**Kick-off: brushless servo joint motor for small robot arms**

Our dealers sell to university labs and small robot builders, who want one complete joint: a brushless motor with its controller and angle sensor inside, ready to bolt between two links. We plan 1,500 a year.

**Performance, on 24 V.** 0.82 N m continuously, 3 N m for one second, 57 W at the shaft and a top speed of 872 rpm. The output must turn endlessly, have no free play, and be easy to turn by hand with the power off. Arms may sink when unpowered. The output face must carry 280 N in any direction.

**Size.** At most 65 mm across, 40 mm long and 300 g. Users run their own cables through the middle, so leave at least 11 mm clear there, with nothing that can snag or short them.

**Interfaces.** The moving link has four M3 screws on a 25 mm circle and a 3 mm dowel on the same circle, midway between two of them. The frame has a 49 mm centring bore, open on one side for the plug, and four M3 screws on a 42 mm circle, which reach 7.5 to 8 mm in from the joint's rear face. The plug must pull straight out sideways while the joint is mounted.

**Control.** CAN bus, with at least six joints on one line; users set the address without opening the joint. The angle must be known within the turn at power-up, in steps of 0.001° or finer.

**Use.** Indoors, dry, 10 to 35 °C, some workshop dust. Dealers must be able to change the electronics with hand tools, without soldering or disturbing the bearings.

**Making it.** We have CNC mills and lathes, a small press shop, 3D printers, coil winding and an assembly room. Outside firms do castings, mouldings, sheet metal, stamping, plating, anodising, gears, circuit boards and catalogue parts.

# The design

**Three newton metres around an open hole**

Four cases size this joint: 0.82 N m all day, 3 N m for a second, 280 N on the output face in any direction, and a cable hole of at least 11 mm through everything.

Gearing comes first. A planetary stage of 4:1 would cut the motor's torque to 0.75 N m, but 0.05 mm of tooth play at a radius of 20 mm is already 0.14° at the output, and the motor would run at 3,488 rpm. The brief wants no play and easy turning by hand, so I drive the load directly.

That makes the air gap's diameter decisive, since torque grows with its square. With the winding outside and the rotor inside, a 65 mm joint loses 2 mm to its housing and 20 mm to the winding and yoke, which leaves a gap of about 43 mm. With the rotor outside I get a 52 mm stator in a body of only 58 mm. At equal magnetic shear the inner rotor gives (43/52)² = 68% of the torque, about 2 N m. The rotor goes outside.

I choose 24 slots and 28 poles. Twenty poles would also suit the slots, but each would send 1.4 times the flux through the outer ring, whose 1.2 mm wall would have to grow to about 1.7. The ring is S355 steel because it closes the magnetic circuit. At 872 rpm the field changes at 872/60 × 14 = 203 Hz, which suits 0.35 mm electrical steel. Forty-three sheets make a 15.05 mm stack, facing magnets 15 mm long and 1.5 thick across a 0.3 mm gap.

Each tooth carries 22 turns of 0.48 mm wire. Eight coils of about 0.88 m make a phase, so two leads measure 1.33 ohm. I estimate 0.82 N m at 3.52 A between two leads, or 0.233 N m/A. For 3 N m, with some saturation, I estimate a phase amplitude of 15.5 A. That is 1.5 × 15.5² × 0.665 = 240 W of copper loss, or 10 A from a 24 V supply. The 34 g of copper takes up 13 J/K, so one second heats it by about 18 K.

**Holding the rotor without blocking the bore**

The shaft is a tube with a 12.7 mm bore. It runs in two 6802 bearings, 15 × 24 × 5, mostly inside the stator, where they add little length. Their centres are 11.8 mm apart. A side load of 280 N at the output face puts 280 × 20.8/11.8 = 494 N on the front bearing; I expect a static rating above 1,000 N.

A 100 N spring would be the usual preload, but a 280 N pull would compress it and the output would move. A spring strong enough to resist would load the balls with at least 280 N all the time. I use a rigid preload: both outer rings sit against a shoulder in the base, and a spacer between the inner rings is faced 0.025 mm shorter than the measured gap. A brass collar on an M15 × 0.5 thread clamps the set. At 3 N m and a friction of 0.16 it gives about 1.1 kN. Spacer and shoulder are the same aluminium, so they grow together.

An aluminium seat that is 0.018 mm tight lets go of a steel ring about 63 K above room temperature (0.018/(24 × 12×10⁻⁶)). Retaining compound holds the outer rings beyond that.

The rotor cap takes the load's screws in blind threads, so a long screw can't reach the standing sleeve behind them. Its spigot is pressed into the steel ring, but only 2.2 mm of it is a full circle. Beyond that it becomes a comb that spaces the 28 magnets and keys them to the cap; they are bonded to both parts. The stator is bonded to the base's sleeve at 3,000/16/(π × 32 × 12) = 0.16 MPa, and a flat clocks it and backs the bond.

**Electronics behind the motor**

The open bore rules out a sensor chip on the axis. I use a magnetic ring with tracks of 32 and 31 pole pairs, read at its rear face across 0.4 mm. Its 19 bits give steps of 0.0007°. The brass collar carries the ring 2.8 mm clear of the bearing steel.

The driver board is a ring around the shaft. The shaft runs on through it and ends in a recess of the rear cover, which keeps a user's cable away from the electronics. The socket stands at a flat on the side and holds its plug by friction. Three supply pins at 3.5 A carry 10.5 A. A four-way switch under a window sets three address bits, for eight joints, and the bus termination. A silicone pad carries the transistors' heat to the cover.

Five stiff pins on the stator reach through the base's floor into receptacles on the board. Soldered leads would be simpler, but then a dealer couldn't change the board without an iron. No wire moves with the rotor.

**What 1,500 a year asks of the shapes**

Base, cap and cover are turned from 6061-T6 bar, then milled and anodised; a casting tool would still leave every fit to machine. The base's sleeve and both bearing seats are cut in one chucking, so they share an axis. Pocket corners suit small cutters. Shaft, ring, spacer and collar are lathe parts. Only the sheets, 64,500 a year, justify a progressive die. Bearings, magnets, encoder ring, connectors and screws are bought.

**Putting it together, and opening it again**

The front bearing goes into the base, then the wound stator. Cap, shaft, ring and magnets form a bell, lowered in a guiding fixture because the magnets pull hard. Spacer, rear bearing and collar follow from behind, and the collar is tightened before the compound sets. The board slides onto its pins and takes four screws; the cover takes three. For service the joint comes off its frame, those seven screws come out and the board lifts off. The encoder is then calibrated again. The bearings are not meant to be changed.

**Check against the brief**

- **Size, bore:** met; 58 mm across of 65, 34.8 long of 40, 12.7 clear for 11.
- **Nothing to snag or short a cable:** missed for bare strands. The bore has one gap, 0.5 mm wide, between the turning shaft and the cover: too narrow for a jacketed cable, though not for a bare strand. A thin tube, fixed in the cover and reaching into the shaft, must close it; the model has none yet.
- **Mass:** met on paper. The budget is 252 g; my sum of the pieces is about 272 g, still under 300.
- **0.82 N m continuous:** to be tested, in air at 35 °C. It makes 3.52² × 1.33 = 16.5 W in cold copper and 21.7 W at 100 °C, most of which must leave through the user's frame; its least size has to be worked out.
- **3 N m for one second:** missed. The estimated 10 A is for copper at 20 °C; from 35 °C it ends the second near 54 °C and takes 10 × 1.13 = 11.3 A, over the socket's 10.5. At 100 °C the resistance is up by a third, and those 10.5 A give about 3 × √(10.5 × 24/(240 × 1.33)) = 2.7 N m, and 2.6 by the end of the second. The full 3 N m needs even fewer turns: the copper gains about 25 K in that second, and 22 turns would then take √3 × 15.5 × 0.665 × 1.41 = 25 V. The joint would draw 240 × 1.41/24 = 14 A, too much for this socket, and a phase would pass the controller's 16 A, so I ask the buyer: is 2.6 N m enough hot, or may the plug and the driver grow?
- **57 W:** to be tested. At 100 °C two leads measure 1.75 ohm, and (24 − 3.52 × 1.75)/0.233 × 0.82 = 63 W before friction, iron loss and inductance. Twenty-five turns of 0.45 mm wire, with the same copper in all, would leave only about 53 W. The 22 turns take 15.5 A in a phase at the peak, so the controller's limit is 16 A, and the transistors and the pins, which are rated at 15 A, must be tested at it.
- **872 rpm:** to be tested. 24/0.233 gives 984 rpm before friction, so the field can stay as it is. With 25 turns it would be 868 rpm, and the controller would have to weaken the field slightly.
- **280 N:** missed on preload and, if the load keeps reversing, on the base's floor. A central pull unloads a 100 N preload at about 2.8 times its value, which leaves almost no margin, and an off-centre pull is worse. When hot, the steel rings grow less than the aluminium shaft: 10 mm × 12×10⁻⁶ × 80 K is 0.01 mm, about all the stretch in the clamp. The spacer must be faced shorter and the collar tightened harder, by amounts to be worked out for an off-centre pull on a hot joint; the bearings will drag more. The base's floor is 1.5 mm thick, but 0.9 in the well under a capacitor. A side load puts 280 × 23.5/(π × 17²) = 7.2 N on each millimetre of its inner edge, and over the 6 mm span that bends the well to 6 × 7.2 × 3/0.9² = 160 MPa, against a yield near 275, but a fatigue strength near 97. A lower capacitor would let the well go, which leaves 58 MPa. The slots for the stator's plugs weaken the floor further, by an amount to be worked out.
- **Endless turning:** met; only the bearings link rotor and base.
- **No play, easy by hand:** the first missed until the preload is raised, the second to be tested. There is no gear play, but an off-centre pull of 280 N may lift the bearings' preload. Cogging and bearing drag resist the hand, and both are still to be measured.
- **Interfaces:** met; four M3 on 25 mm with the dowel hole midway, a 49 mm neck, four M3 on 42 mm. The frame's screws engage 4.5 to 5 mm of thread.
- **Plug, CAN, address, angle steps:** met; the socket faces the frame's open side, eight addresses cover six joints, and 0.0007° is finer than 0.001°. The tracks differ by one pole pair, so the angle is known at power-up. The address has to be set before mounting, because the switch window faces the frame. Each joint has one socket, so the CAN line has to branch in the user's harness.
- **Dust:** missed at the switch window, to be tested elsewhere. A lip on the base reaches 0.5 mm into the ring and the bearings are shielded, but the switch window and socket are open. The window needs a removable seal, not drawn yet.
- **Board change:** met; seven screws, sliding pins, and the collar stays tight.

**Four changes before release**

The model that follows doesn't have the higher preload, the stronger floor, the tube in the bore or the window's seal. That holds up its release, and so does the buyer's answer about the peak.

design.py (build123d, millimetres) builds the pieces and their assembly, and ends with product, the parts list, where each made piece names the folder of its shop programs. Its other words: bodies: what moves as one, the first standing still; joins: how the copies of a body hold; joints: a tree, each at 0 in the pose drawn; cables: drawn only; order: each copy with the way it comes from, and how far; show: about six seconds of the product at work; stands: false if it is held, hung or bolted down; mounted: what a wall, door or bench holds; part_of: the larger machine; in_place: wound, tied or threaded where it sits; carries: the load of its use; yearly: how many are made in a year; spec: the ratings, loads, sizes and flows of such a product; drives: what moves each axis; tools: tool points with their payload.

FILE: design.py
"""Hollow-shaft direct-drive servo joint, size 6015: outer rotor, 24 slots, 28 poles, driver and encoder in the base."""
import math

from build123d import *


# Each round piece has z along the axis, toward the rear, from its own front face; -y points to the socket.
# Names that end in _AT are measured from the output face, those that end in _Z within the piece.

# Outside
ROTOR_D, NECK_D, BORE_D = 58, 49, 12.7
CAP_L, RING_L, RUNNING_GAP, FLANGE_L, NECK_L, COVER_L = 2.8, 20.5, 0.5, 3, 5, 3
CAP_BEVEL_L, CAP_BEVEL_R = 0.8, 0.5
FLANGE_CHAMFER, COVER_CHAMFER = 0.4, 0.5
SEAM, EDGE, LEAD_IN = 0.1, 0.2, 0.3  # chamfers at seams, at free edges and at fits
LIP_D, LIP_L = 55, 1  # labyrinth inside the running gap
FLAT_Y = 23.2  # flat on neck and cover, at the socket

# Motor
POLES, SLOTS = 28, 24
RING_BORE, AIR_GAP = 55.6, 0.3
MAGNET_L, MAGNET_W, MAGNET_T = 15, 4.8, 1.5
MAGNET_BORE = RING_BORE - 2 * MAGNET_T
STATOR_D = MAGNET_BORE - 2 * AIR_GAP
STATOR_BORE, STATOR_FLAT, ROOT_D = 32, 15.5, 35
TOOTH_W, SHOE_T, SLOT_MOUTH, PUNCH_R = 2.5, 0.7, 2.6, 0.2  # the slots are drawn without the punches' corner radius
SHEETS, SHEET_T = 43, 0.35
STACK_L = SHEETS * SHEET_T
EPOXY_T = 0.15
WIRE_D, WIRE_PITCH, LAYERS = 0.48, 0.52, (12, 10)  # 22 turns on a tooth, enamel of class H
LINE_OHMS = 1.33  # between two leads, cold
COIL_FROM, COIL_CORNER = 18.3, 0.4
COIL_L, COIL_T = LAYERS[0] * WIRE_PITCH, WIRE_PITCH * (1 + math.cos(math.radians(30)))
COIL_EYE = (TOOTH_W + 2 * EPOXY_T, STACK_L + 2 * EPOXY_T)
BEAD_FROM, BEAD_W, BEAD_L, BEAD_SLOT = 22, 1.5, 3, 1  # the thermistor lies in a slot, between coils of two phases

# Bearings 6802-ZZ, clearance C4, of which the fits take 0.012; back to back, with a rigid preload
BEARING_BORE, BEARING_D, BEARING_W, INNER_RING_D = 15, 24, 5, 17.9
SEAT_D = BEARING_D - 0.018  # N7, against a shoulder; the aluminium grips up to 80 C, and retaining compound holds beyond
FRONT_JOURNAL_D, REAR_JOURNAL_D = BEARING_BORE + 0.01, BEARING_BORE - 0.02  # one ring is pressed on, one bonded; the collar clamps both
BALL_PCD, BALL_D = (BEARING_BORE + BEARING_D) / 2, 2.4
ABUTMENT_D = 17.8  # boss, spacer and collar touch the inner rings only
# It is drawn as long as the shoulder, like the bearings without their play
SPACER_BORE, SPACER_L = BEARING_BORE + 0.05, 6.8

# Inside of the cap and output face
WEB_T, HUB_D, HUB_L, NOSE_D, NOSE_L, BOSS_L = 1.5, 31, 4.5, 30, 6, 6.5  # the hub's nose reaches into the stator's bore
SPIGOT_D, SPIGOT_END = RING_BORE + 0.06, 5  # pressed into the ring
COMB_L, COMB_GAP = BOSS_L - SPIGOT_END, MAGNET_W + 0.1
OUTPUT_PCD, OUTPUT_M, OUTPUT_ANGLES = 25, 3, (0, 90, 180, 270)  # output face: 4 x M3 on PCD 25; the reamed bore centres the load
OUTPUT_THREAD_L, OUTPUT_DRILL_L = 4.5, 5.3  # blind, so that no screw reaches a standing part
PIN_D, PIN_ANGLE, PIN_L, PIN_DRILL_D = 3, 45, 4.5, 2.8  # H7, for the ISO 2338 dowel that clocks the load
CAP_BORE, HEAD_SEAT_D, HEAD_SEAT_L = 15.5, 18, 1.3

# Hollow shaft and collar
HEAD_D, HEAD_L = HEAD_SEAT_D - 0.2, 1.2
SHAFT_SEAT_D = CAP_BORE + 0.04  # pressed into the cap
TAIL_D, FINE_PITCH = 14.3, 0.5  # the collar's thread is M15 x 0.5
COLLAR_HUB_L, PLATE_D, PLATE_T, PILOT_D, PILOT_L = 2, 25, 0.8, 16.78, 1.6
COLLAR_L = COLLAR_HUB_L + PLATE_T + PILOT_L
REGISTER_L = 2  # the collar's bore begins plain, H7, and centres it on the rear journal
LUG_D, LUG_R, LUG_HALF_ANGLE = 33, 3, 30  # two lugs stand out beyond the encoder ring
SPANNER_PCD, SPANNER_D, SPANNER_ANGLES = 31.4, 2, (0, 180)

# Encoder: tracks of 32 and 31 pole pairs give 19 bits
CODE_D, CODE_BORE, CODE_T = 29, PILOT_D + 0.02, 1
READ_R, READ_GAP, CHIP_W, CHIP_H = 11.25, 0.4, 5, 0.9

# Driver board and what stands on it
BOARD_D, BOARD_BORE, BOARD_T, BOARD_HOLE = 45, 16, 1.6, 2.2
TAB_W, TAB_Y = 14, FLAT_Y - 0.1
BRIDGE_ROWS = (4.8, 0, -4.8)  # phases A, B, C
FET_X, FET_W, FET_H = -16.1, 3.3, 1
SOCKET_Y, SOCKET_DEPTH, SOCKET_H = 0.3 - FLAT_Y, 4.5, 3.4  # Molex Pico-SPOX: its plug holds by friction and pulls straight out
SOCKET_PINS, SOCKET_PITCH, SOCKET_W = 8, 1.5, 13.3
SWITCH_X, SWITCH_W, SWITCH_L, SWITCH_H, SWITCH_PITCH = 12.6, 5.4, 6.4, 2.4, 1.27
BULK_R, BULK_ANGLE = 19.3, 112  # the bulk capacitor, 4.3 high, hangs under the board
PAD_W, PAD_L, PAD_R, PAD_T, PAD_FITTED = 4, 13.5, 0.5, 1.5, 1.15

# The stator's two plugs, whose pins the board's receptacles slide onto
PLUG_X, PLUG_PITCH, PLUG_W, PLUG_H = 19.9, 5, 2.8, 3.5
PLUG_PIN_D, PLUG_PIN_L, TAG_L, TAG_W, TAG_T, TAG_Z = 1, 9.6, 1, 0.8, 0.4, 0.6
PHASE_PINS = [(-PLUG_X, PLUG_PITCH * n) for n in (1, 0, -1)]
NTC_PINS = [(PLUG_X, PLUG_PITCH / 2 * n) for n in (1, -1)]
RECEPTACLE_D, RECEPTACLE_L, RECEPTACLE_RIM_D, RECEPTACLE_RIM_T, RECEPTACLE_HOLE = 1.8, 2.6, 2.3, 0.5, 1.9

# Places along the axis
FLANGE_AT = CAP_L + RING_L + RUNNING_GAP
COVER_AT = FLANGE_AT + FLANGE_L + NECK_L
LENGTH = COVER_AT + COVER_L
SHAFT_AT = HEAD_SEAT_L - HEAD_L
STATOR_AT = SPIGOT_END  # stack and magnets begin in one plane
SLEEVE_AT = BOSS_L  # so do sleeve and front bearing
SPACER_AT = SLEEVE_AT + BEARING_W
REAR_BEARING_AT = SPACER_AT + SPACER_L
COLLAR_AT = REAR_BEARING_AT + BEARING_W
CODE_AT = COLLAR_AT + COLLAR_HUB_L + PLATE_T
BOARD_AT = CODE_AT + CODE_T + READ_GAP + CHIP_H
PARTS_AT = BOARD_AT + BOARD_T
END_TURNS_AT = STATOR_AT + (STACK_L + COIL_EYE[1]) / 2 + COIL_T

# Inside of the base
GLUE_PLAY = 0.05
SLEEVE_D, SLEEVE_FLAT = STATOR_BORE - GLUE_PLAY, STATOR_FLAT - GLUE_PLAY
STACK_SEAT_D, SHOULDER_D, RELIEF_W = 34, 22.4, 1
SHOULDER_T, RECESS_D = 1.2, 28  # the sleeve is hollowed between its two shoulders
FLOOR_T, POCKET_D, POCKET_R, CODE_ROOM_D = 1.5, 46, 1.6, 34
MOUNT_PCD, MOUNT_M, MOUNT_ANGLES = 42, 3, (45, 135, 225, 315)  # rear face: 4 x M3 on PCD 42; the neck centres, its flat clocks
MOUNT_THREAD_L, MOUNT_DRILL_L = 6, 7.5  # the frame's screws reach 7.5 to 8 below the rear face
POST_D, LOBE_D = 6, 4.6
DOWEL_D, DOWEL_BORE, DOWEL_L = 5, 3.2, 1.2
WELL_W, WELL_L, WELL_DEPTH = 5.8, 9, 0.6
SCREW_M, BOARD_SCREW_L, COVER_SCREW_L = 2, 5, 8
COARSE = {2: 0.4, 3: 0.5}  # pitch of each thread
COVER_ANGLES, COVER_THREAD_L, COVER_DRILL_L = (90, 210, 330), 5.8, 7
BOARD_PCD, BOARD_ANGLES = 39.5, (28, 152, 241, 299)  # two of the screws flank the socket
OPENING_W, SILL_T = TAB_W + 0.5, 1.5  # the sill closes the bay behind the flat and carries the board's tab
PLUG_WAY_W = PLUG_W + 0.2
STACK_SEAT_Z, FLANGE_Z = STATOR_AT + STACK_L - SLEEVE_AT, FLANGE_AT - SLEEVE_AT
LIP_Z, NECK_Z = FLANGE_Z - LIP_L, FLANGE_Z + FLANGE_L
FLOOR_Z, REAR_SEAT_Z = LIP_Z + FLOOR_T, REAR_BEARING_AT - SLEEVE_AT
RECESS_FROM_Z, RECESS_TO_Z = BEARING_W + SHOULDER_T, REAR_SEAT_Z - SHOULDER_T
LEDGE_Z, RIM_Z = BOARD_AT - SLEEVE_AT, COVER_AT - SLEEVE_AT

# Inside and rear face of the cover
COVER_POCKET_L, COVER_HUB_D, TAIL_ROOM_D, TAIL_ROOM_L = 1.8, 17.5, 15, 1.5
MOUNT_HOLE, DOWEL_SEAT_D, DOWEL_SEAT_L = 3.4, DOWEL_D + 0.1, DOWEL_L + 0.3
COVER_HOLE, SCREW_HEAD_D, HEAD_SUNK = 2.4, 4.5, 0.1  # ISO 10642 M2, below the mounting face
SINK_D = SCREW_HEAD_D + 2 * HEAD_SUNK
WINDOW_Y, WINDOW_W, WINDOW_L, WINDOW_R = 1, 5, 8.5, 1.1
COVER_WALL, SOCKET_RELIEF = SILL_T, COVER_POCKET_L
LAND_L = PAD_L + 0.5  # the land that the thermal pad lies on
PAD_SEAT_W, PAD_SEAT_L, PAD_SEAT_DEPTH = 6, 16, PARTS_AT + FET_H + PAD_FITTED - COVER_AT
PIN_ROOM_D = 3.6

# Lengths of the shaft
SEAT_END_Z, JOURNAL_Z = BOSS_L - EDGE - SHAFT_AT, SPACER_AT - SHAFT_AT
THREAD_Z = COLLAR_AT + REGISTER_L - FINE_PITCH - SHAFT_AT  # the journal runs plain through the rear bearing and into the collar
TAIL_Z = COLLAR_AT + COLLAR_L + 0.4 - SHAFT_AT
SHAFT_L = COVER_AT + TAIL_ROOM_L - RUNNING_GAP - SHAFT_AT


def polar(radius, angle):
    return radius * math.cos(math.radians(angle)), radius * math.sin(math.radians(angle))


OUTPUT_HOLES = [polar(OUTPUT_PCD / 2, a) for a in OUTPUT_ANGLES]
PIN_HOLE = polar(OUTPUT_PCD / 2, PIN_ANGLE)
POSTS = [polar(MOUNT_PCD / 2, a) for a in MOUNT_ANGLES]
COVER_SCREWS = [polar(MOUNT_PCD / 2, a) for a in COVER_ANGLES]
BOARD_SCREWS = [polar(BOARD_PCD / 2, a) for a in BOARD_ANGLES]
ON_FACE = (Align.CENTER, Align.CENTER, Align.MIN)


def half_section(*corners):
    """The sketch of a turned piece, from corners (diameter, z) or (diameter, z, chamfer)."""
    with BuildSketch(Plane.XZ) as half:
        Polygon(*[(d / 2, z) for d, z, *_ in corners], align=None)
        for d, z, *size in corners:
            if size:
                chamfer(half.vertices().sort_by_distance((d / 2, z, 0))[0], size[0])
    return half.sketch


def as_milled(sketch, radius):
    """What a cutter of this radius can reach of an outline."""
    with BuildSketch() as reached:
        add(sketch.faces().sort_by(SortBy.AREA)[-1])
        offset(amount=-radius)
        offset(amount=radius)
    return reached.sketch


def bay_outline(play=0.0, ledges=False):
    """The electronics bay, round the posts and screw bosses; below the board, round its ledges and sill too."""
    with BuildSketch() as bay:
        Circle(POCKET_D / 2 - play)
        with Locations(*POSTS):
            Circle(POST_D / 2 + play, mode=Mode.SUBTRACT)
        with Locations(*COVER_SCREWS):
            Circle(LOBE_D / 2 + play, mode=Mode.SUBTRACT)
        for angle in BOARD_ANGLES if ledges else ():
            with Locations(polar(POCKET_D / 2, angle)):
                SlotCenterToCenter(POCKET_D - BOARD_PCD, LOBE_D, rotation=angle, mode=Mode.SUBTRACT)
        if ledges:
            with Locations((0, SILL_T - FLAT_Y)):
                Rectangle(NECK_D, NECK_L, align=(Align.CENTER, Align.MAX), mode=Mode.SUBTRACT)
    return as_milled(bay.sketch, POCKET_R)


def well_outline():
    """The hollow in the bay's floor under the bulk capacitor."""
    with BuildSketch() as well:
        with Locations(polar(BULK_R, BULK_ANGLE)):
            RectangleRounded(WELL_W, WELL_L, POCKET_R, rotation=BULK_ANGLE)
    return well.sketch


def cover_pocket_outline():
    """The room over the board's parts, round the hub and the heat land."""
    with BuildSketch() as room:
        add(bay_outline(play=0.5))
        Circle(COVER_HUB_D / 2, mode=Mode.SUBTRACT)
        Rectangle(NECK_D / 2, LAND_L, align=(Align.MAX, Align.CENTER), mode=Mode.SUBTRACT)
        with Locations((0, COVER_WALL - FLAT_Y)):
            Rectangle(NECK_D, NECK_L, align=(Align.CENTER, Align.MAX), mode=Mode.SUBTRACT)
    return as_milled(room.sketch, POCKET_R - 0.05)


def slot_outline():
    """One winding slot, about +x: parallel teeth, shoes, and a mouth that runs out past the rim."""
    half, shoe = 180 / SLOTS, STATOR_D / 2 - SHOE_T
    root, top = (Vector(math.sqrt(r**2 - (TOOTH_W / 2) ** 2), -TOOTH_W / 2).rotate(Axis.Z, half) for r in (ROOT_D / 2, shoe - 0.3))
    side = [(root.X, root.Y), (top.X, top.Y), (shoe + 0.2, SLOT_MOUTH / 2), (STATOR_D / 2 + 0.5, SLOT_MOUTH / 2)]
    return [(x, -y) for x, y in side] + side[::-1]


def stator_outline(bore, outside, coat=0.0):
    """Yoke and teeth between two diameters, the slots narrowed by a coat."""
    with BuildSketch() as slot:
        Polygon(*slot_outline(), align=None)
        if coat:
            offset(amount=-coat, kind=Kind.INTERSECTION)
    with BuildSketch() as star:
        Circle(outside / 2)
        Circle(bore / 2, mode=Mode.SUBTRACT)
        with PolarLocations(0, SLOTS, start_angle=180 / SLOTS):
            add(slot.sketch, mode=Mode.SUBTRACT)
    return star.sketch


def make_rotor_cap():
    with BuildPart() as cap:
        revolve(half_section(
            (HEAD_SEAT_D, 0, EDGE), (ROTOR_D - 2 * CAP_BEVEL_R, 0), (ROTOR_D, CAP_BEVEL_L), (ROTOR_D, CAP_L, SEAM),
            (SPIGOT_D, CAP_L), (SPIGOT_D, BOSS_L, LEAD_IN), (MAGNET_BORE, BOSS_L), (MAGNET_BORE, WEB_T),
            (HUB_D, WEB_T), (HUB_D, HUB_L), (NOSE_D, HUB_L), (NOSE_D, NOSE_L), (ABUTMENT_D, NOSE_L), (ABUTMENT_D, BOSS_L),
            (CAP_BORE, BOSS_L, SEAM), (CAP_BORE, HEAD_SEAT_L, LEAD_IN), (HEAD_SEAT_D, HEAD_SEAT_L)), Axis.Z)
        with BuildSketch(Plane.XY.offset(SPIGOT_END)):  # comb that spaces and keys the magnets
            with PolarLocations((MAGNET_BORE + MAGNET_T) / 2, POLES):
                Rectangle(2 * MAGNET_T, COMB_GAP)
        extrude(amount=COMB_L, mode=Mode.SUBTRACT)
        for places, size, depth, drill_d in ((OUTPUT_HOLES, OUTPUT_M, OUTPUT_THREAD_L, OUTPUT_M - COARSE[OUTPUT_M]),
                                             ([PIN_HOLE], PIN_D, PIN_L, PIN_DRILL_D)):
            with Locations(*[Pos(x, y) * Rot(180, 0, 0) for x, y in places]):
                CounterSinkHole(size / 2, size / 2 + EDGE, depth, counter_sink_angle=90)
                Hole(drill_d / 2, OUTPUT_DRILL_L)
    return cap.part


def make_rotor_ring():
    with BuildPart() as ring:
        revolve(half_section((RING_BORE, 0, LEAD_IN), (ROTOR_D, 0, SEAM), (ROTOR_D, RING_L, EDGE), (RING_BORE, RING_L, EDGE)), Axis.Z)
    return ring.part


def make_magnet():
    with BuildPart() as magnet:
        with BuildSketch():
            with Locations((-RING_BORE / 2, 0)):
                Circle(RING_BORE / 2)
                Circle(MAGNET_BORE / 2, mode=Mode.SUBTRACT)
            Rectangle(4 * MAGNET_T, MAGNET_W, mode=Mode.INTERSECT)
        extrude(amount=MAGNET_L)
    return magnet.part


def make_hollow_shaft():
    with BuildPart() as shaft:
        revolve(half_section(
            (BORE_D, 0, COVER_CHAMFER), (HEAD_D, 0, EDGE), (HEAD_D, HEAD_L, EDGE), (SHAFT_SEAT_D, HEAD_L),
            (SHAFT_SEAT_D, SEAT_END_Z - 2 * LEAD_IN), (FRONT_JOURNAL_D, SEAT_END_Z),  # journals for two 6802
            (FRONT_JOURNAL_D, JOURNAL_Z), (REAR_JOURNAL_D, JOURNAL_Z + LEAD_IN), (REAR_JOURNAL_D, TAIL_Z - 2 * EDGE),
            (TAIL_D, TAIL_Z), (TAIL_D, SHAFT_L, EDGE), (BORE_D, SHAFT_L, EDGE)), Axis.Z)
    return shaft.part


def make_bearing_spacer():
    with BuildPart() as spacer:
        revolve(half_section((SPACER_BORE, 0, LEAD_IN), (ABUTMENT_D, 0, SEAM), (ABUTMENT_D, SPACER_L, SEAM), (SPACER_BORE, SPACER_L, LEAD_IN)), Axis.Z)
    return spacer.part


def make_collar():
    plate_end = COLLAR_HUB_L + PLATE_T
    with BuildPart() as collar:
        revolve(half_section(
            (BEARING_BORE, 0, EDGE), (ABUTMENT_D, 0, SEAM), (ABUTMENT_D, COLLAR_HUB_L), (LUG_D, COLLAR_HUB_L),
            (LUG_D, plate_end, SEAM), (PILOT_D, plate_end), (PILOT_D, COLLAR_L, LEAD_IN), (BEARING_BORE, COLLAR_L, SEAM)), Axis.Z)
        with BuildSketch():  # lugs, notched for a pin spanner
            for angle in SPANNER_ANGLES:
                with BuildLine(mode=Mode.PRIVATE) as waist:
                    CenterArc((0, 0), PLATE_D / 2 + LUG_R, angle + LUG_HALF_ANGLE, 180 - 2 * LUG_HALF_ANGLE)
                SlotArc(waist.wire(), 2 * LUG_R)
                with Locations(polar(LUG_D / 2, angle)):
                    SlotCenterToCenter(LUG_D - SPANNER_PCD, SPANNER_D, rotation=angle)
        extrude(amount=plate_end, mode=Mode.SUBTRACT)
    return collar.part


def make_base():
    with BuildPart() as base:
        revolve(half_section(
            (SEAT_D, 0, LEAD_IN), (SLEEVE_D, 0, LEAD_IN), (SLEEVE_D, STACK_SEAT_Z), (STACK_SEAT_D, STACK_SEAT_Z), (STACK_SEAT_D, LIP_Z),
            (LIP_D, LIP_Z, EDGE), (LIP_D, FLANGE_Z), (ROTOR_D, FLANGE_Z, EDGE), (ROTOR_D, NECK_Z, FLANGE_CHAMFER),
            (NECK_D, NECK_Z), (NECK_D, RIM_Z), (CODE_ROOM_D, RIM_Z), (CODE_ROOM_D, FLOOR_Z), (SEAT_D, FLOOR_Z, LEAD_IN),
            (SEAT_D, REAR_SEAT_Z), (SHOULDER_D, REAR_SEAT_Z), (SHOULDER_D, RECESS_TO_Z), (RECESS_D, RECESS_TO_Z),
            (RECESS_D, RECESS_FROM_Z), (SHOULDER_D, RECESS_FROM_Z), (SHOULDER_D, BEARING_W), (SEAT_D, BEARING_W)), Axis.Z)  # seats for two 6802
        with BuildSketch(Plane.XY.offset(STACK_SEAT_Z)):  # relief, so that the stack seats squarely
            Circle(SLEEVE_D / 2 + 1)
            Circle(SLEEVE_FLAT - SEAM, mode=Mode.SUBTRACT)
        extrude(amount=-RELIEF_W, mode=Mode.SUBTRACT)
        with BuildSketch(Plane.XY.offset(FLOOR_Z)):
            add(bay_outline(ledges=True))
        extrude(amount=LEDGE_Z - FLOOR_Z, mode=Mode.SUBTRACT)
        with BuildSketch(Plane.XY.offset(FLOOR_Z)):
            add(well_outline())
        extrude(amount=-WELL_DEPTH, mode=Mode.SUBTRACT)
        with BuildSketch(Plane.XY.offset(LEDGE_Z)):
            add(bay_outline())
            Rectangle(OPENING_W, NECK_D, align=(Align.CENTER, Align.MAX))  # side opening for the socket
        extrude(amount=RIM_Z - LEDGE_Z, mode=Mode.SUBTRACT)
        with Locations((0, -FLAT_Y, NECK_Z)):
            Box(NECK_D, NECK_L, NECK_L, align=(Align.CENTER, Align.MAX, Align.MIN), mode=Mode.SUBTRACT)
        with Locations((0, -SLEEVE_FLAT, 0)):  # flat that clocks the stator and takes its torque
            Box(SLEEVE_D, 2, STACK_SEAT_Z, align=(Align.CENTER, Align.MAX, Align.MIN), mode=Mode.SUBTRACT)
        with Locations(*[(x, y, RIM_Z) for x, y in POSTS]):  # hollow dowels on the posts locate the cover
            Cylinder(DOWEL_D / 2, DOWEL_L, align=ON_FACE)
            chamfer(base.edges().group_by(Axis.Z)[-1], LEAD_IN)
            Cylinder(DOWEL_BORE / 2, DOWEL_L, align=ON_FACE, mode=Mode.SUBTRACT)
        for places, size, thread_l, drill_l in ((POSTS, MOUNT_M, MOUNT_THREAD_L, MOUNT_DRILL_L),
                                                (COVER_SCREWS, SCREW_M, COVER_THREAD_L, COVER_DRILL_L)):
            with Locations(*[(x, y, RIM_Z) for x, y in places]):
                Hole(size / 2, thread_l)
                Hole((size - COARSE[size]) / 2, drill_l)
        with Locations(*BOARD_SCREWS):
            Hole(SCREW_M / 2)
        for pins in (PHASE_PINS, NTC_PINS):  # ways through the floor for the stator's plugs
            with BuildSketch(Plane.XY.offset(LIP_Z)):
                with Locations((pins[0][0], 0)):
                    SlotCenterToCenter(math.dist(pins[0], pins[-1]), PLUG_WAY_W, rotation=90)
            extrude(amount=FLOOR_T, mode=Mode.SUBTRACT)
            chamfer(base.edges(Select.LAST).group_by(Axis.Z)[0], LEAD_IN)
    return base.part


def make_rear_cover():
    with BuildPart() as cover:
        revolve(half_section(
            (TAIL_ROOM_D, 0), (NECK_D, 0, SEAM), (NECK_D, COVER_L), (BORE_D, COVER_L),
            (BORE_D, TAIL_ROOM_L), (TAIL_ROOM_D, TAIL_ROOM_L)), Axis.Z)
        with Locations((0, -FLAT_Y, 0)):
            Box(NECK_D, NECK_L, COVER_L, align=(Align.CENTER, Align.MAX, Align.MIN), mode=Mode.SUBTRACT)
            Box(OPENING_W, 6, SOCKET_RELIEF, align=ON_FACE, mode=Mode.SUBTRACT)
        chamfer(cover.edges().group_by(Axis.Z)[-1], COVER_CHAMFER)
        with BuildSketch():
            add(cover_pocket_outline())
            with Locations(*PHASE_PINS):  # room over the phase pins
                Circle(PIN_ROOM_D / 2)
        extrude(amount=COVER_POCKET_L, mode=Mode.SUBTRACT)
        with BuildSketch():  # seat of the thermal pad, across the land
            with Locations((FET_X, 0)):
                SlotOverall(PAD_SEAT_L, PAD_SEAT_W, rotation=90)
        extrude(amount=PAD_SEAT_DEPTH, mode=Mode.SUBTRACT)
        with BuildSketch():  # window over the address switch and the lamp
            with Locations((SWITCH_X, WINDOW_Y)):
                RectangleRounded(WINDOW_W, WINDOW_L, WINDOW_R)
        extrude(amount=COVER_L, mode=Mode.SUBTRACT)
        with Locations(*POSTS):  # the frame's screws clamp the cover onto the posts
            Hole(MOUNT_HOLE / 2)
            Cylinder(DOWEL_SEAT_D / 2, DOWEL_SEAT_L, align=ON_FACE, mode=Mode.SUBTRACT)
        with Locations(*[(x, y, COVER_L) for x, y in COVER_SCREWS]):
            CounterSinkHole(COVER_HOLE / 2, SINK_D / 2, counter_sink_angle=90)
    return cover.part


def make_stator_sheet():
    with BuildPart() as sheet:
        with BuildSketch():
            add(stator_outline(STATOR_BORE, STATOR_D))
            with Locations((0, -STATOR_FLAT)):
                Rectangle(STATOR_BORE / 3, 1, align=(Align.CENTER, Align.MAX))
        extrude(amount=SHEET_T)
    return sheet.part


def make_slot_insulation():
    with BuildPart() as coat:
        with BuildSketch(Plane.XY.offset(-EPOXY_T)):
            add(stator_outline(STACK_SEAT_D + 0.4, STATOR_D - SHOE_T, EPOXY_T))
        extrude(amount=STACK_L + 2 * EPOXY_T)
        extrude(stator_outline(STATOR_BORE, STATOR_D), STACK_L, dir=(0, 0, 1), mode=Mode.SUBTRACT)
    return coat.part


def make_coil():
    # Two layers of wire round one tooth, z out along it; drawn as one solid
    with BuildPart() as coil:
        for n in range(2 * LAYERS[0] + 1):  # crests and hollows of the outer turns, which lie between the inner ones and stop one short of the yoke
            depth = WIRE_PITCH if n < 2 * (LAYERS[0] - LAYERS[1]) - 1 or n == 2 * LAYERS[0] else COIL_T - WIRE_D / 4 if n % 2 else COIL_T
            with BuildSketch(Plane.XY.offset(n * WIRE_PITCH / 2)) as section:
                Rectangle(COIL_EYE[0] + 2 * depth, COIL_EYE[1] + 2 * depth)
                fillet(section.vertices(), depth + COIL_CORNER)
        loft(ruled=True)
        Box(*COIL_EYE, COIL_L, align=ON_FACE, mode=Mode.SUBTRACT)
    return coil.part


def make_thermistor():
    # The bead in its dab of resin, drawn as the wedge that it fills between two coils
    half, flank = math.radians(180 / SLOTS), COIL_EYE[0] / 2 + COIL_T
    side = [(x, (BEAD_FROM + x) * math.tan(half) - flank / math.cos(half)) for x in (0, BEAD_W)]
    with BuildPart() as bead:
        with BuildSketch():
            Polygon(*[(x, -y) for x, y in side], *side[::-1], align=None)
        extrude(amount=BEAD_L)
    return bead.part


def pin_strip(count):
    """A plug of the stator: an insulating body with round pins, and a solder tag for each toward +x."""
    with BuildPart() as plug:
        with BuildSketch():
            SlotCenterToCenter((count - 1) * PLUG_PITCH, PLUG_W, rotation=90)
        extrude(amount=PLUG_H)
        chamfer(plug.edges().group_by(Axis.Z)[-1], LEAD_IN)
        with GridLocations(0, PLUG_PITCH, 1, count):
            Cylinder(PLUG_PIN_D / 2, PLUG_PIN_L, align=ON_FACE)
            with Locations((0, 0, TAG_Z)):
                Box(PLUG_W / 2 + TAG_L, TAG_W, TAG_T, align=(Align.MIN, Align.CENTER, Align.CENTER))
        chamfer(plug.edges().group_by(Axis.Z)[-1], LEAD_IN)
    return plug.part


def make_phase_plug():
    return pin_strip(len(PHASE_PINS))


def make_sensor_plug():
    return pin_strip(len(NTC_PINS))


def make_pin_receptacle():
    # Its spring fingers are drawn as a plain bore
    with BuildPart() as receptacle:
        revolve(half_section(
            (PLUG_PIN_D, -RECEPTACLE_RIM_T, LEAD_IN), (RECEPTACLE_RIM_D, -RECEPTACLE_RIM_T), (RECEPTACLE_RIM_D, 0), (RECEPTACLE_D, 0),
            (RECEPTACLE_D, RECEPTACLE_L, EDGE), (PLUG_PIN_D, RECEPTACLE_L)), Axis.Z)
    return receptacle.part


def make_bearing_inner():
    with BuildPart() as ring:
        revolve(half_section((BEARING_BORE, 0, LEAD_IN), (INNER_RING_D, 0), (INNER_RING_D, BEARING_W), (BEARING_BORE, BEARING_W, LEAD_IN)), Axis.Z)
        with Locations((0, 0, BEARING_W / 2)):
            Torus(BALL_PCD / 2, BALL_D / 2 + 0.02, mode=Mode.SUBTRACT)
    return ring.part


def make_bearing_outer():
    # The outer ring with its two shields; the row of balls is drawn as a torus
    shield_bore, shield_d, sunk = INNER_RING_D + 0.2, BEARING_D - BALL_D, 0.3
    with BuildPart() as ring:
        revolve(half_section(
            (shield_bore, sunk), (shield_d, sunk), (shield_d, 0), (BEARING_D, 0, LEAD_IN), (BEARING_D, BEARING_W, LEAD_IN),
            (shield_d, BEARING_W), (shield_d, BEARING_W - sunk), (shield_bore, BEARING_W - sunk)), Axis.Z)
        with Locations((0, 0, BEARING_W / 2)):
            Torus(BALL_PCD / 2, BALL_D / 2)
    return ring.part


def make_encoder_ring():
    with BuildPart() as ring:
        revolve(half_section((CODE_BORE, 0, LEAD_IN), (CODE_D, 0), (CODE_D, CODE_T), (CODE_BORE, CODE_T)), Axis.Z)
    return ring.part


def board_outline():
    with BuildSketch() as outline:
        add(bay_outline(play=(POCKET_D - BOARD_D) / 2))
        Rectangle(TAB_W, TAB_Y, align=(Align.CENTER, Align.MAX))
        fillet(outline.vertices().filter_by(lambda v: v.Y < 0 and abs(abs(v.X) - TAB_W / 2) < 0.001), 0.5)
    return outline.sketch


def make_driver_board():
    with BuildPart() as board:
        extrude(board_outline(), BOARD_T, dir=(0, 0, 1))
        Hole(BOARD_BORE / 2)
        with Locations(*BOARD_SCREWS):
            Hole(BOARD_HOLE / 2)
        with Locations(*PHASE_PINS, *NTC_PINS):
            Hole(RECEPTACLE_HOLE / 2)
    return board.part


def make_half_bridge():
    with BuildPart() as package:
        Box(FET_W, FET_W, FET_H, align=ON_FACE)
    return package.part


def make_encoder_chip():
    with BuildPart() as package:
        Box(CHIP_W, CHIP_W, CHIP_H, align=ON_FACE)
    return package.part


def make_socket():
    depth, wall, toward_back = 3.4, 0.5, (Align.CENTER, Align.MIN, Align.MIN)
    with BuildPart() as socket:
        Box(SOCKET_W, SOCKET_DEPTH, SOCKET_H, align=toward_back)
        with Locations((0, 0, wall)):
            Box(SOCKET_W - 3 * wall, depth, SOCKET_H - 2 * wall, align=toward_back, mode=Mode.SUBTRACT)
            Box(SOCKET_W - 2 * wall, depth, SOCKET_H / 2 - wall, align=toward_back, mode=Mode.SUBTRACT)  # keyways for the plug's ribs
        with Locations((0, wall, SOCKET_H / 2)):
            with GridLocations(SOCKET_PITCH, 0, SOCKET_PINS, 1):
                Box(wall, depth, wall, align=(Align.CENTER, Align.MIN, Align.CENTER))
    return socket.part


def make_address_switch():
    with BuildPart() as switch:
        Box(SWITCH_W, SWITCH_L, SWITCH_H, align=ON_FACE)
        with BuildSketch(Plane.XY.offset(SWITCH_H)):
            with GridLocations(0, SWITCH_PITCH, 1, 4):
                Rectangle(2.4, 0.8)
                with Locations((-0.6, 0)):
                    Rectangle(0.9, 0.6, mode=Mode.SUBTRACT)
        extrude(amount=-0.5, mode=Mode.SUBTRACT)
    return switch.part


def make_thermal_pad():
    with BuildPart() as pad:
        with BuildSketch():
            RectangleRounded(PAD_W, PAD_L, PAD_R)
        extrude(amount=PAD_T)
    return pad.part


def make_board_screw():
    """ISO 7045 M2."""
    with BuildPart() as screw:
        revolve(half_section((0, -BOARD_SCREW_L), (SCREW_M, -BOARD_SCREW_L, EDGE), (SCREW_M, 0), (4, 0), (4, 1.6), (0, 1.6)), Axis.Z)
        fillet(screw.edges().filter_by(GeomType.CIRCLE).sort_by(Axis.Z)[-1], 0.9)
        with BuildSketch(Plane.XY.offset(1.6)):
            Rectangle(2, 0.5)
            Rectangle(0.5, 2)
        extrude(amount=-1, mode=Mode.SUBTRACT)
    return screw.part


def make_cover_screw():
    """ISO 10642 M2."""
    with BuildPart() as screw:
        revolve(half_section((0, -COVER_SCREW_L), (SCREW_M, -COVER_SCREW_L, EDGE), (SCREW_M, (SCREW_M - SCREW_HEAD_D) / 2),
                             (SCREW_HEAD_D, 0), (0, 0)), Axis.Z)
        with BuildSketch():
            RegularPolygon(1.3 / 2, 6, major_radius=False)
        extrude(amount=-0.9, mode=Mode.SUBTRACT)
    return screw.part


LYING = Plane((0, 0, ROTOR_D / 2), x_dir=(0, 0, 1), z_dir=(1, 0, 0)).location


def place(at, x=0.0, y=0.0, angle=0.0):
    """A place at a distance from the output face, turned about the axis."""
    return LYING * Rot(0, 0, angle) * Pos(x, y, at)


def point(at, x=0.0, y=0.0, angle=0.0):
    return list(place(at, x, y, angle).position)


def copies(name, count):
    return [f"{name}-{n + 1}" for n in range(count)]


def thread(male, d, pitch, xy, start, end):
    return {"male": male, "d": d, "pitch": pitch, "from": [*xy, start], "to": [*xy, end]}


FRONT, REAR = [-1, 0, 0], [1, 0, 0]
TOOTH_ANGLES = [360 / SLOTS * n for n in range(SLOTS)]
BEAD_ANGLE, BEAD_AT = 360 / SLOTS * (BEAD_SLOT + 0.5), STATOR_AT + STACK_L - BEAD_L
TAG_X, TAG_AT = PLUG_X + PLUG_W / 2 + TAG_L, END_TURNS_AT + TAG_Z
PHASE_STARTS = (150, 180, 210)  # the first tooth of each phase
PHASE_TEETH = (0, 15, 90, 105, 180, 195, 270, 285)  # its eight coils in series, from there


def phase_lead(start, y, colour):
    """The sleeved start of a phase, from its first coil to its tag on the plug."""
    rim, end = COIL_FROM + COIL_L - 0.3, 180 - math.degrees(math.atan2(y, TAG_X))
    return {"d": 0.7, "finish": f"{colour} plastic", "through": [
        ["base", point(END_TURNS_AT + 0.3, rim, angle=start)], ["base", point(TAG_AT, rim - 0.4, angle=(start + end) / 2)], ["base", point(TAG_AT, -TAG_X, y)]]}


def link(start, end, radius, at, aside=0.0, rise=0.0):
    """The winding wire from one coil to the next."""
    steps = max(2, round((end - start) / 7.5))
    return {"d": WIRE_D, "finish": "copper", "through": [
        ["base", point(at + rise * (0 < n < steps), radius + aside * (0 < n < steps), angle=start + (end - start) * n / steps)] for n in range(steps + 1)]}


def winding_links():
    """Seven links in each phase, one phase above the other over the yoke; the star point lies on the three last coils."""
    series = [link(start + a, start + b, COIL_FROM - WIRE_D / 2, END_TURNS_AT - 0.6, aside=-0.6, rise=WIRE_PITCH * n)
              for n, start in enumerate(PHASE_STARTS) for a, b in zip(PHASE_TEETH, PHASE_TEETH[1:])]
    ends = [start + PHASE_TEETH[-1] for start in PHASE_STARTS]
    return series + [link(a, b, COIL_FROM + COIL_L - 1, END_TURNS_AT + 0.2, rise=0.2) for a, b in zip(ends, ends[1:])]


def thermistor_lead(y, radius):
    """Out of the slot and over the end turns to a tag on the plug."""
    end = math.degrees(math.atan2(y, TAG_X))
    return {"d": 0.4, "finish": "white plastic", "through": [
        ["base", point(BEAD_AT + BEAD_L, BEAD_FROM + BEAD_W / 2, math.copysign(0.2, y), BEAD_ANGLE), REAR],
        *(["base", point(TAG_AT, radius, angle=angle)] for angle in (BEAD_ANGLE - 5, end + 4)), ["base", point(TAG_AT, TAG_X, y)]]}


if __name__ == "__main__":
    sheet, coil, magnet, fet = make_stator_sheet(), make_coil(), make_magnet(), make_half_bridge()
    inner, outer = make_bearing_inner(), make_bearing_outer()
    board_screw, cover_screw, receptacle = make_board_screw(), make_cover_screw(), make_pin_receptacle()
    assembly = Compound(children=[
        place(SLEEVE_AT) * make_base(),  # Base-1
        place(COVER_AT) * make_rear_cover(),  # Rear cover-1
        place(0) * make_rotor_cap(),  # Rotor cap-1
        place(CAP_L) * make_rotor_ring(),  # Rotor ring-1
        place(SHAFT_AT) * make_hollow_shaft(),  # Hollow shaft-1
        *[place(STATOR_AT, RING_BORE / 2, angle=360 / POLES * n) * magnet for n in range(POLES)],  # Magnet
        *[place(STATOR_AT + SHEET_T * n) * sheet for n in range(SHEETS)],  # Stator sheet
        place(STATOR_AT) * make_slot_insulation(),  # Slot insulation-1
        *[place(STATOR_AT + STACK_L / 2, COIL_FROM, angle=a) * Plane.YZ.location * coil for a in TOOTH_ANGLES],  # Coil
        place(BEAD_AT, BEAD_FROM, angle=BEAD_ANGLE) * make_thermistor(),  # Thermistor-1
        place(END_TURNS_AT, PLUG_X, angle=180) * make_phase_plug(),  # Phase plug-1
        place(END_TURNS_AT, PLUG_X) * make_sensor_plug(),  # Sensor plug-1
        *[place(at) * outer for at in (SLEEVE_AT, REAR_BEARING_AT)],  # Bearing outer ring
        *[place(at) * inner for at in (SLEEVE_AT, REAR_BEARING_AT)],  # Bearing inner ring
        place(SPACER_AT) * make_bearing_spacer(),  # Bearing spacer-1
        place(COLLAR_AT) * make_collar(),  # Collar-1
        place(CODE_AT) * make_encoder_ring(),  # Encoder ring-1
        place(BOARD_AT) * make_driver_board(),  # Driver board-1
        place(BOARD_AT - CHIP_H, 0, -READ_R) * make_encoder_chip(),  # Encoder chip-1
        *[place(BOARD_AT, x, y) * receptacle for x, y in (*PHASE_PINS, *NTC_PINS)],  # Pin receptacle
        *[place(PARTS_AT, FET_X, y) * fet for y in BRIDGE_ROWS],  # Half bridge
        place(PARTS_AT, 0, SOCKET_Y) * make_socket(),  # Socket-1
        place(PARTS_AT, SWITCH_X) * make_address_switch(),  # Address switch-1
        place(PARTS_AT + FET_H, FET_X) * make_thermal_pad(),  # Thermal pad-1
        *[place(PARTS_AT, x, y) * board_screw for x, y in BOARD_SCREWS],  # Board screw
        *[place(LENGTH - HEAD_SUNK, x, y) * cover_screw for x, y in COVER_SCREWS],  # Cover screw
    ])

STACK, COILS, MAGNETS = copies("Stator sheet", SHEETS), copies("Coil", SLOTS), copies("Magnet", POLES)
FRONT_PARTS = ["Encoder chip-1", *copies("Pin receptacle", len(PHASE_PINS) + len(NTC_PINS))]
SEATED_SHEETS = STACK[math.ceil((SLEEVE_AT + LEAD_IN - STATOR_AT) / SHEET_T):-math.ceil(RELIEF_W / SHEET_T)]
BOARD_FIXINGS, COVER_FIXINGS = copies("Board screw", len(BOARD_SCREWS)), copies("Cover screw", len(COVER_SCREWS))
TOP_PARTS = [*copies("Half bridge", len(BRIDGE_ROWS)), "Socket-1", "Address switch-1"]
BEARING_LOAD = 280
ANODISED = "#2b2b2c anodised aluminium"

product = {
    "name": "Hollow-shaft brushless servo joint motor 6015",
    "yearly": 1500,
    "pieces": {
        "Base": {"folder": "base", "material": "aluminium 6061-T6", "finish": ANODISED},
        "Rear cover": {"folder": "rear_cover", "material": "aluminium 6061-T6", "finish": ANODISED},
        "Rotor cap": {"folder": "rotor_cap", "material": "aluminium 6061-T6", "finish": ANODISED},
        "Rotor ring": {"folder": "rotor_ring", "material": "structural steel S355", "finish": "#1e1e1f gloss paint"},
        "Hollow shaft": {"folder": "hollow_shaft", "material": "aluminium 7075-T6", "finish": ANODISED,
                         "threads": [thread(True, BEARING_BORE, FINE_PITCH, (0, 0), TAIL_Z, THREAD_Z)]},
        "Collar": {"folder": "collar", "material": "brass C360", "finish": "brass",
                   "threads": [thread(False, BEARING_BORE, FINE_PITCH, (0, 0), REGISTER_L, COLLAR_L)]},
        "Bearing spacer": {"folder": "bearing_spacer", "material": "aluminium 6061-T6", "finish": "aluminium"},
        # The strip is bought with its insulating bonding varnish
        "Stator sheet": {"folder": "stator_sheet", "material": "electrical steel M270-35A", "finish": "steel"},
        # Only the wire is bought: the maker winds the coils on a needle winder
        "Coil": {"bought": f"enamelled copper wire {WIRE_D}, 0.88 m, wound to {sum(LAYERS)} turns on the tooth", "material": "copper",
                 "finish": "copper", "grams": 1.4},
        "Driver board": {"folder": "driver_board", "material": "FR4", "finish": "black plastic"},
        "Thermal pad": {"folder": "thermal_pad", "material": "silicone", "finish": "#7fa6c9 rubber"},
        "Slot insulation": {"bought": "epoxy resin powder, fused on 0.15 thick", "material": "epoxy resin", "finish": "#3f7a35 plastic", "grams": 2},
        # Half have north inward and half south, set in turn; listed as one piece
        "Magnet": {"bought": "NdFeB N42SH arc magnet 15 x 4.8 x 1.5, nickel plated", "finish": "nickel", "grams": 0.81},
        "Thermistor": {"bought": "NTC thermistor 10k B3950, with leads", "finish": "black plastic", "grams": 0.01},
        "Phase plug": {"bought": f"pin strip, 3 round pins of {PLUG_PIN_D} at a pitch of {PLUG_PITCH}, 15 A, with solder tags",
                       "finish": "black plastic", "grams": 0.4},
        "Sensor plug": {"bought": f"pin strip, 2 round pins of {PLUG_PIN_D} at a pitch of {PLUG_PITCH}, with solder tags",
                        "finish": "black plastic", "grams": 0.25},
        "Pin receptacle": {"bought": f"solder-in pin receptacle for a pin of {PLUG_PIN_D}, open at both ends, 15 A", "material": "brass",
                           "finish": "brass", "grams": 0.05},
        "Bearing outer ring": {"bought": "BEARING 6802", "grams": 4.7},
        "Bearing inner ring": {"bought": "BEARING 6802", "grams": 2.3},
        "Encoder ring": {"bought": "magnetic nonius code ring, 32/31 pole pairs, 29 x 1", "finish": "#4a403a plastic", "grams": 1.8},
        "Encoder chip": {"bought": "iC-MU off-axis encoder chip DFN16, 19 bit, 5 V", "finish": "black plastic", "grams": 0.07},
        "Half bridge": {"bought": "SiSB46DN dual N-channel MOSFET 40 V 34 A", "finish": "black plastic", "grams": 0.04},
        "Socket": {"bought": "Molex Pico-SPOX 87438-0843 socket, 8 pins, friction lock, 3.5 A a pin", "finish": "#e6dfc8 plastic", "grams": 0.4},
        "Address switch": {"bought": "Copal CHS-04A DIP switch, 4 ways", "finish": "#57534a plastic", "grams": 0.15},
        "Board screw": {"bought": f"ISO7045 M{SCREW_M}x{BOARD_SCREW_L}"},
        "Cover screw": {"bought": f"ISO10642 M{SCREW_M}x{COVER_SCREW_L}", "finish": "blackened steel"},
    },
    "bodies": {
        "base": ["Base-1"],
        "rotor": ["Rotor cap-1", "Rotor ring-1", "Hollow shaft-1", *MAGNETS, *copies("Bearing inner ring", 2),
                  "Bearing spacer-1", "Collar-1", "Encoder ring-1"],
    },
    "joins": [
        ["Rotor cap-1", "Rotor ring-1", "press"],
        ["Hollow shaft-1", "Rotor cap-1", "press"],
        ["Bearing inner ring-1", "Hollow shaft-1", "press"],
        ["Bearing inner ring-2", "Hollow shaft-1", "glue"],  # retaining compound, good to 180 C
        *[[name, "Base-1", join] for name in copies("Bearing outer ring", 2) for join in ("press", "glue")],  # with the same compound
        *[[name, seat, "glue"] for name in MAGNETS for seat in ("Rotor ring-1", "Rotor cap-1")],
        ["Collar-1", "Hollow shaft-1", "glue"],
        *[[name, "Base-1", "glue"] for name in (*BOARD_FIXINGS, *COVER_FIXINGS)],
        ["Encoder ring-1", "Collar-1", "glue"],
        *[[a, b, "glue"] for a, b in zip(STACK, STACK[1:])],  # baked bonding varnish
        *[[name, "Base-1", "glue"] for name in (*SEATED_SHEETS, STACK[-1])],  # the others overhang the sleeve or its relief
        *[["Slot insulation-1", name, "glue"] for name in (STACK[0], STACK[-1])],  # it is fused to every sheet
        *[[name, "Slot insulation-1", "glue"] for name in COILS],  # impregnating varnish
        *[["Thermistor-1", name, "glue"] for name in COILS[BEAD_SLOT:BEAD_SLOT + 2]],
        ["Phase plug-1", COILS[SLOTS // 2], "glue"],  # both plugs are set in epoxy on the end turns, in a jig that takes the stack's flat
        ["Sensor plug-1", COILS[0], "glue"],
        ["Thermal pad-1", "Rear cover-1", "glue"],  # it clings by its own tack until the cover squeezes it
        *[[name, "Driver board-1", "solder"] for name in (*TOP_PARTS, *FRONT_PARTS)],
    ],
    "joints": [{"name": "output", "type": "hinge", "on": "base", "moves": "rotor", "at": point(0), "axis": REAR}],
    # With the teeth's saturation, 3 N m take a phase amplitude of 15.5 A: 18 V and 242 W when cold. At 100 C, the socket's 10.5 A give 2.7 N m.
    "drives": [{"joint": "output", "by": [STACK[SHEETS // 2], "Rotor ring-1"], "rated": 0.82, "peak": 3, "speed": 872 * 6, "brake": False}],
    "tools": [{"on": "Rotor cap-1", "at": point(0, OUTPUT_PCD / 2), "payload_kg": 0.84}],
    # Rails:  VM     24 V (7.4 to 32), 3.4 A rated with hot copper, 10.1 A at the peak and held to 10.5 A, from socket J1, three pins to each pole.
    #                Fuse and emergency stop are the host's and cut this rail; the host takes the braking energy. If the rail is open
    #                and rises past 33 V, U1's comparator on VSENSE trips the timer's break, and the three low sides short the winding,
    #                which then takes that energy. U7 only clamps surges.
    #         +5V    0.6 A, step-down converter U4 from VM: encoder chip, U5.
    #         +3V3   0.25 A, regulator U5 from +5V: controller, CAN transceiver, reference of the current amplifiers.
    # Motor:  gate driver U2, transistors Q1 to Q6 in three half bridges, receptacles J2 to J4, phase plug, three sleeved leads; the coils are linked in star.
    #         Along a phase they run + - - + + - - +, in the middle phase the other way round.
    #         U1 sums each phase's heat from its shunt: 16 A at most, for 1 s and only below 100 C, which ends under 145 C.
    # Thermistor: two white leads, sensor plug, receptacles at R1; U1 opens the bridge at 120 C.
    # Encoder: U6 on the board, SPI to U1.   No brake, no fan.
    "cables": [
        *[phase_lead(start, y, colour) for start, (_, y), colour in zip(PHASE_STARTS, PHASE_PINS, ("yellow", "red", "blue"))],
        *[thermistor_lead(y, TAG_X + aside) for (_, y), aside in zip(NTC_PINS, (0.4, 1.1))],
        *winding_links(),
    ],
    "order": [
        {"put": ["Base-1"]},
        {"put": ["Bearing outer ring-1", "Bearing inner ring-1"], "from": FRONT, "travel": 15},
        {"group": "stator", "steps": [
            {"put": [STACK[0]]},
            *[{"put": [name], "from": REAR, "travel": 10} for name in STACK[1:]],
            {"put": ["Slot insulation-1"], "in_place": "poured"},  # powder, fused on in an oven
            {"put": COILS, "in_place": "wound"},
            {"put": ["Thermistor-1", "Phase plug-1", "Sensor plug-1"], "from": REAR, "travel": 15}]},
        {"put": ["@stator"], "from": FRONT, "travel": 35},  # the flat is engaged before the pins reach the floor
        {"group": "bell", "steps": [
            {"put": ["Rotor cap-1"]},
            {"put": ["Hollow shaft-1"], "from": FRONT, "travel": 40},
            {"put": ["Rotor ring-1"], "from": REAR, "travel": 40},
            {"put": MAGNETS, "from": REAR, "travel": 35}]},
        {"put": ["@bell"], "from": FRONT, "travel": 45},  # a tube through the empty rear seat guides the shaft and backs the inner ring
        {"put": ["Bearing spacer-1"], "from": REAR, "travel": 30},
        {"put": ["Bearing outer ring-2", "Bearing inner ring-2"], "from": REAR, "travel": 25},
        {"group": "code wheel", "steps": [
            {"put": ["Collar-1"]},
            {"put": ["Encoder ring-1"], "from": REAR, "travel": 10}]},
        {"put": ["@code wheel"], "from": REAR, "travel": 20},  # tightened to 3 N m, it clamps rings and spacer with 1.1 kN
        {"group": "driver", "steps": [
            {"put": ["Driver board-1"]},
            {"put": FRONT_PARTS, "from": FRONT, "travel": 10},
            {"put": TOP_PARTS, "from": REAR, "travel": 10}]},
        {"put": ["@driver"], "from": REAR, "travel": 20},  # the posts and the tab key it onto the five pins
        {"put": BOARD_FIXINGS, "from": REAR, "travel": 20},
        {"group": "lid", "steps": [
            {"put": ["Rear cover-1"]},
            {"put": ["Thermal pad-1"], "from": FRONT, "travel": 10}]},
        {"put": ["@lid"], "from": REAR, "travel": 15},
        {"put": COVER_FIXINGS, "from": REAR, "travel": 15},
    ],
    "show": [
        {"move": {"output": 90}, "seconds": 1},
        {"move": {"output": -90}, "seconds": 1.5},
        {"move": {"output": 720}, "seconds": 3.5, "steady": True},
    ],
    "stands": False,  # in use it is bolted to a frame, by the four threads in the base's posts
    "mounted": ["Base-1"],
    "part_of": "robot arm",
    "carries": [{"on": ["Rotor cap-1"], "newtons": BEARING_LOAD}],
    "spec": {
        "size": [LENGTH, ROTOR_D, ROTOR_D], "grams": 252, "volts": 24, "watts": 57,  # watts at the shaft
        "mates": [["Rotor cap-1", f"PCD {OUTPUT_PCD}"], ["Base-1", f"PCD {MOUNT_PCD}"]],
        "loads": [{"joint": "output", "newton_metres": 3},
                  *[{"on": "Rotor cap-1", "newtons": BEARING_LOAD, "way": way, "at": point(0, OUTPUT_PCD / 2)} for way in (REAR, FRONT)]],
    },
}
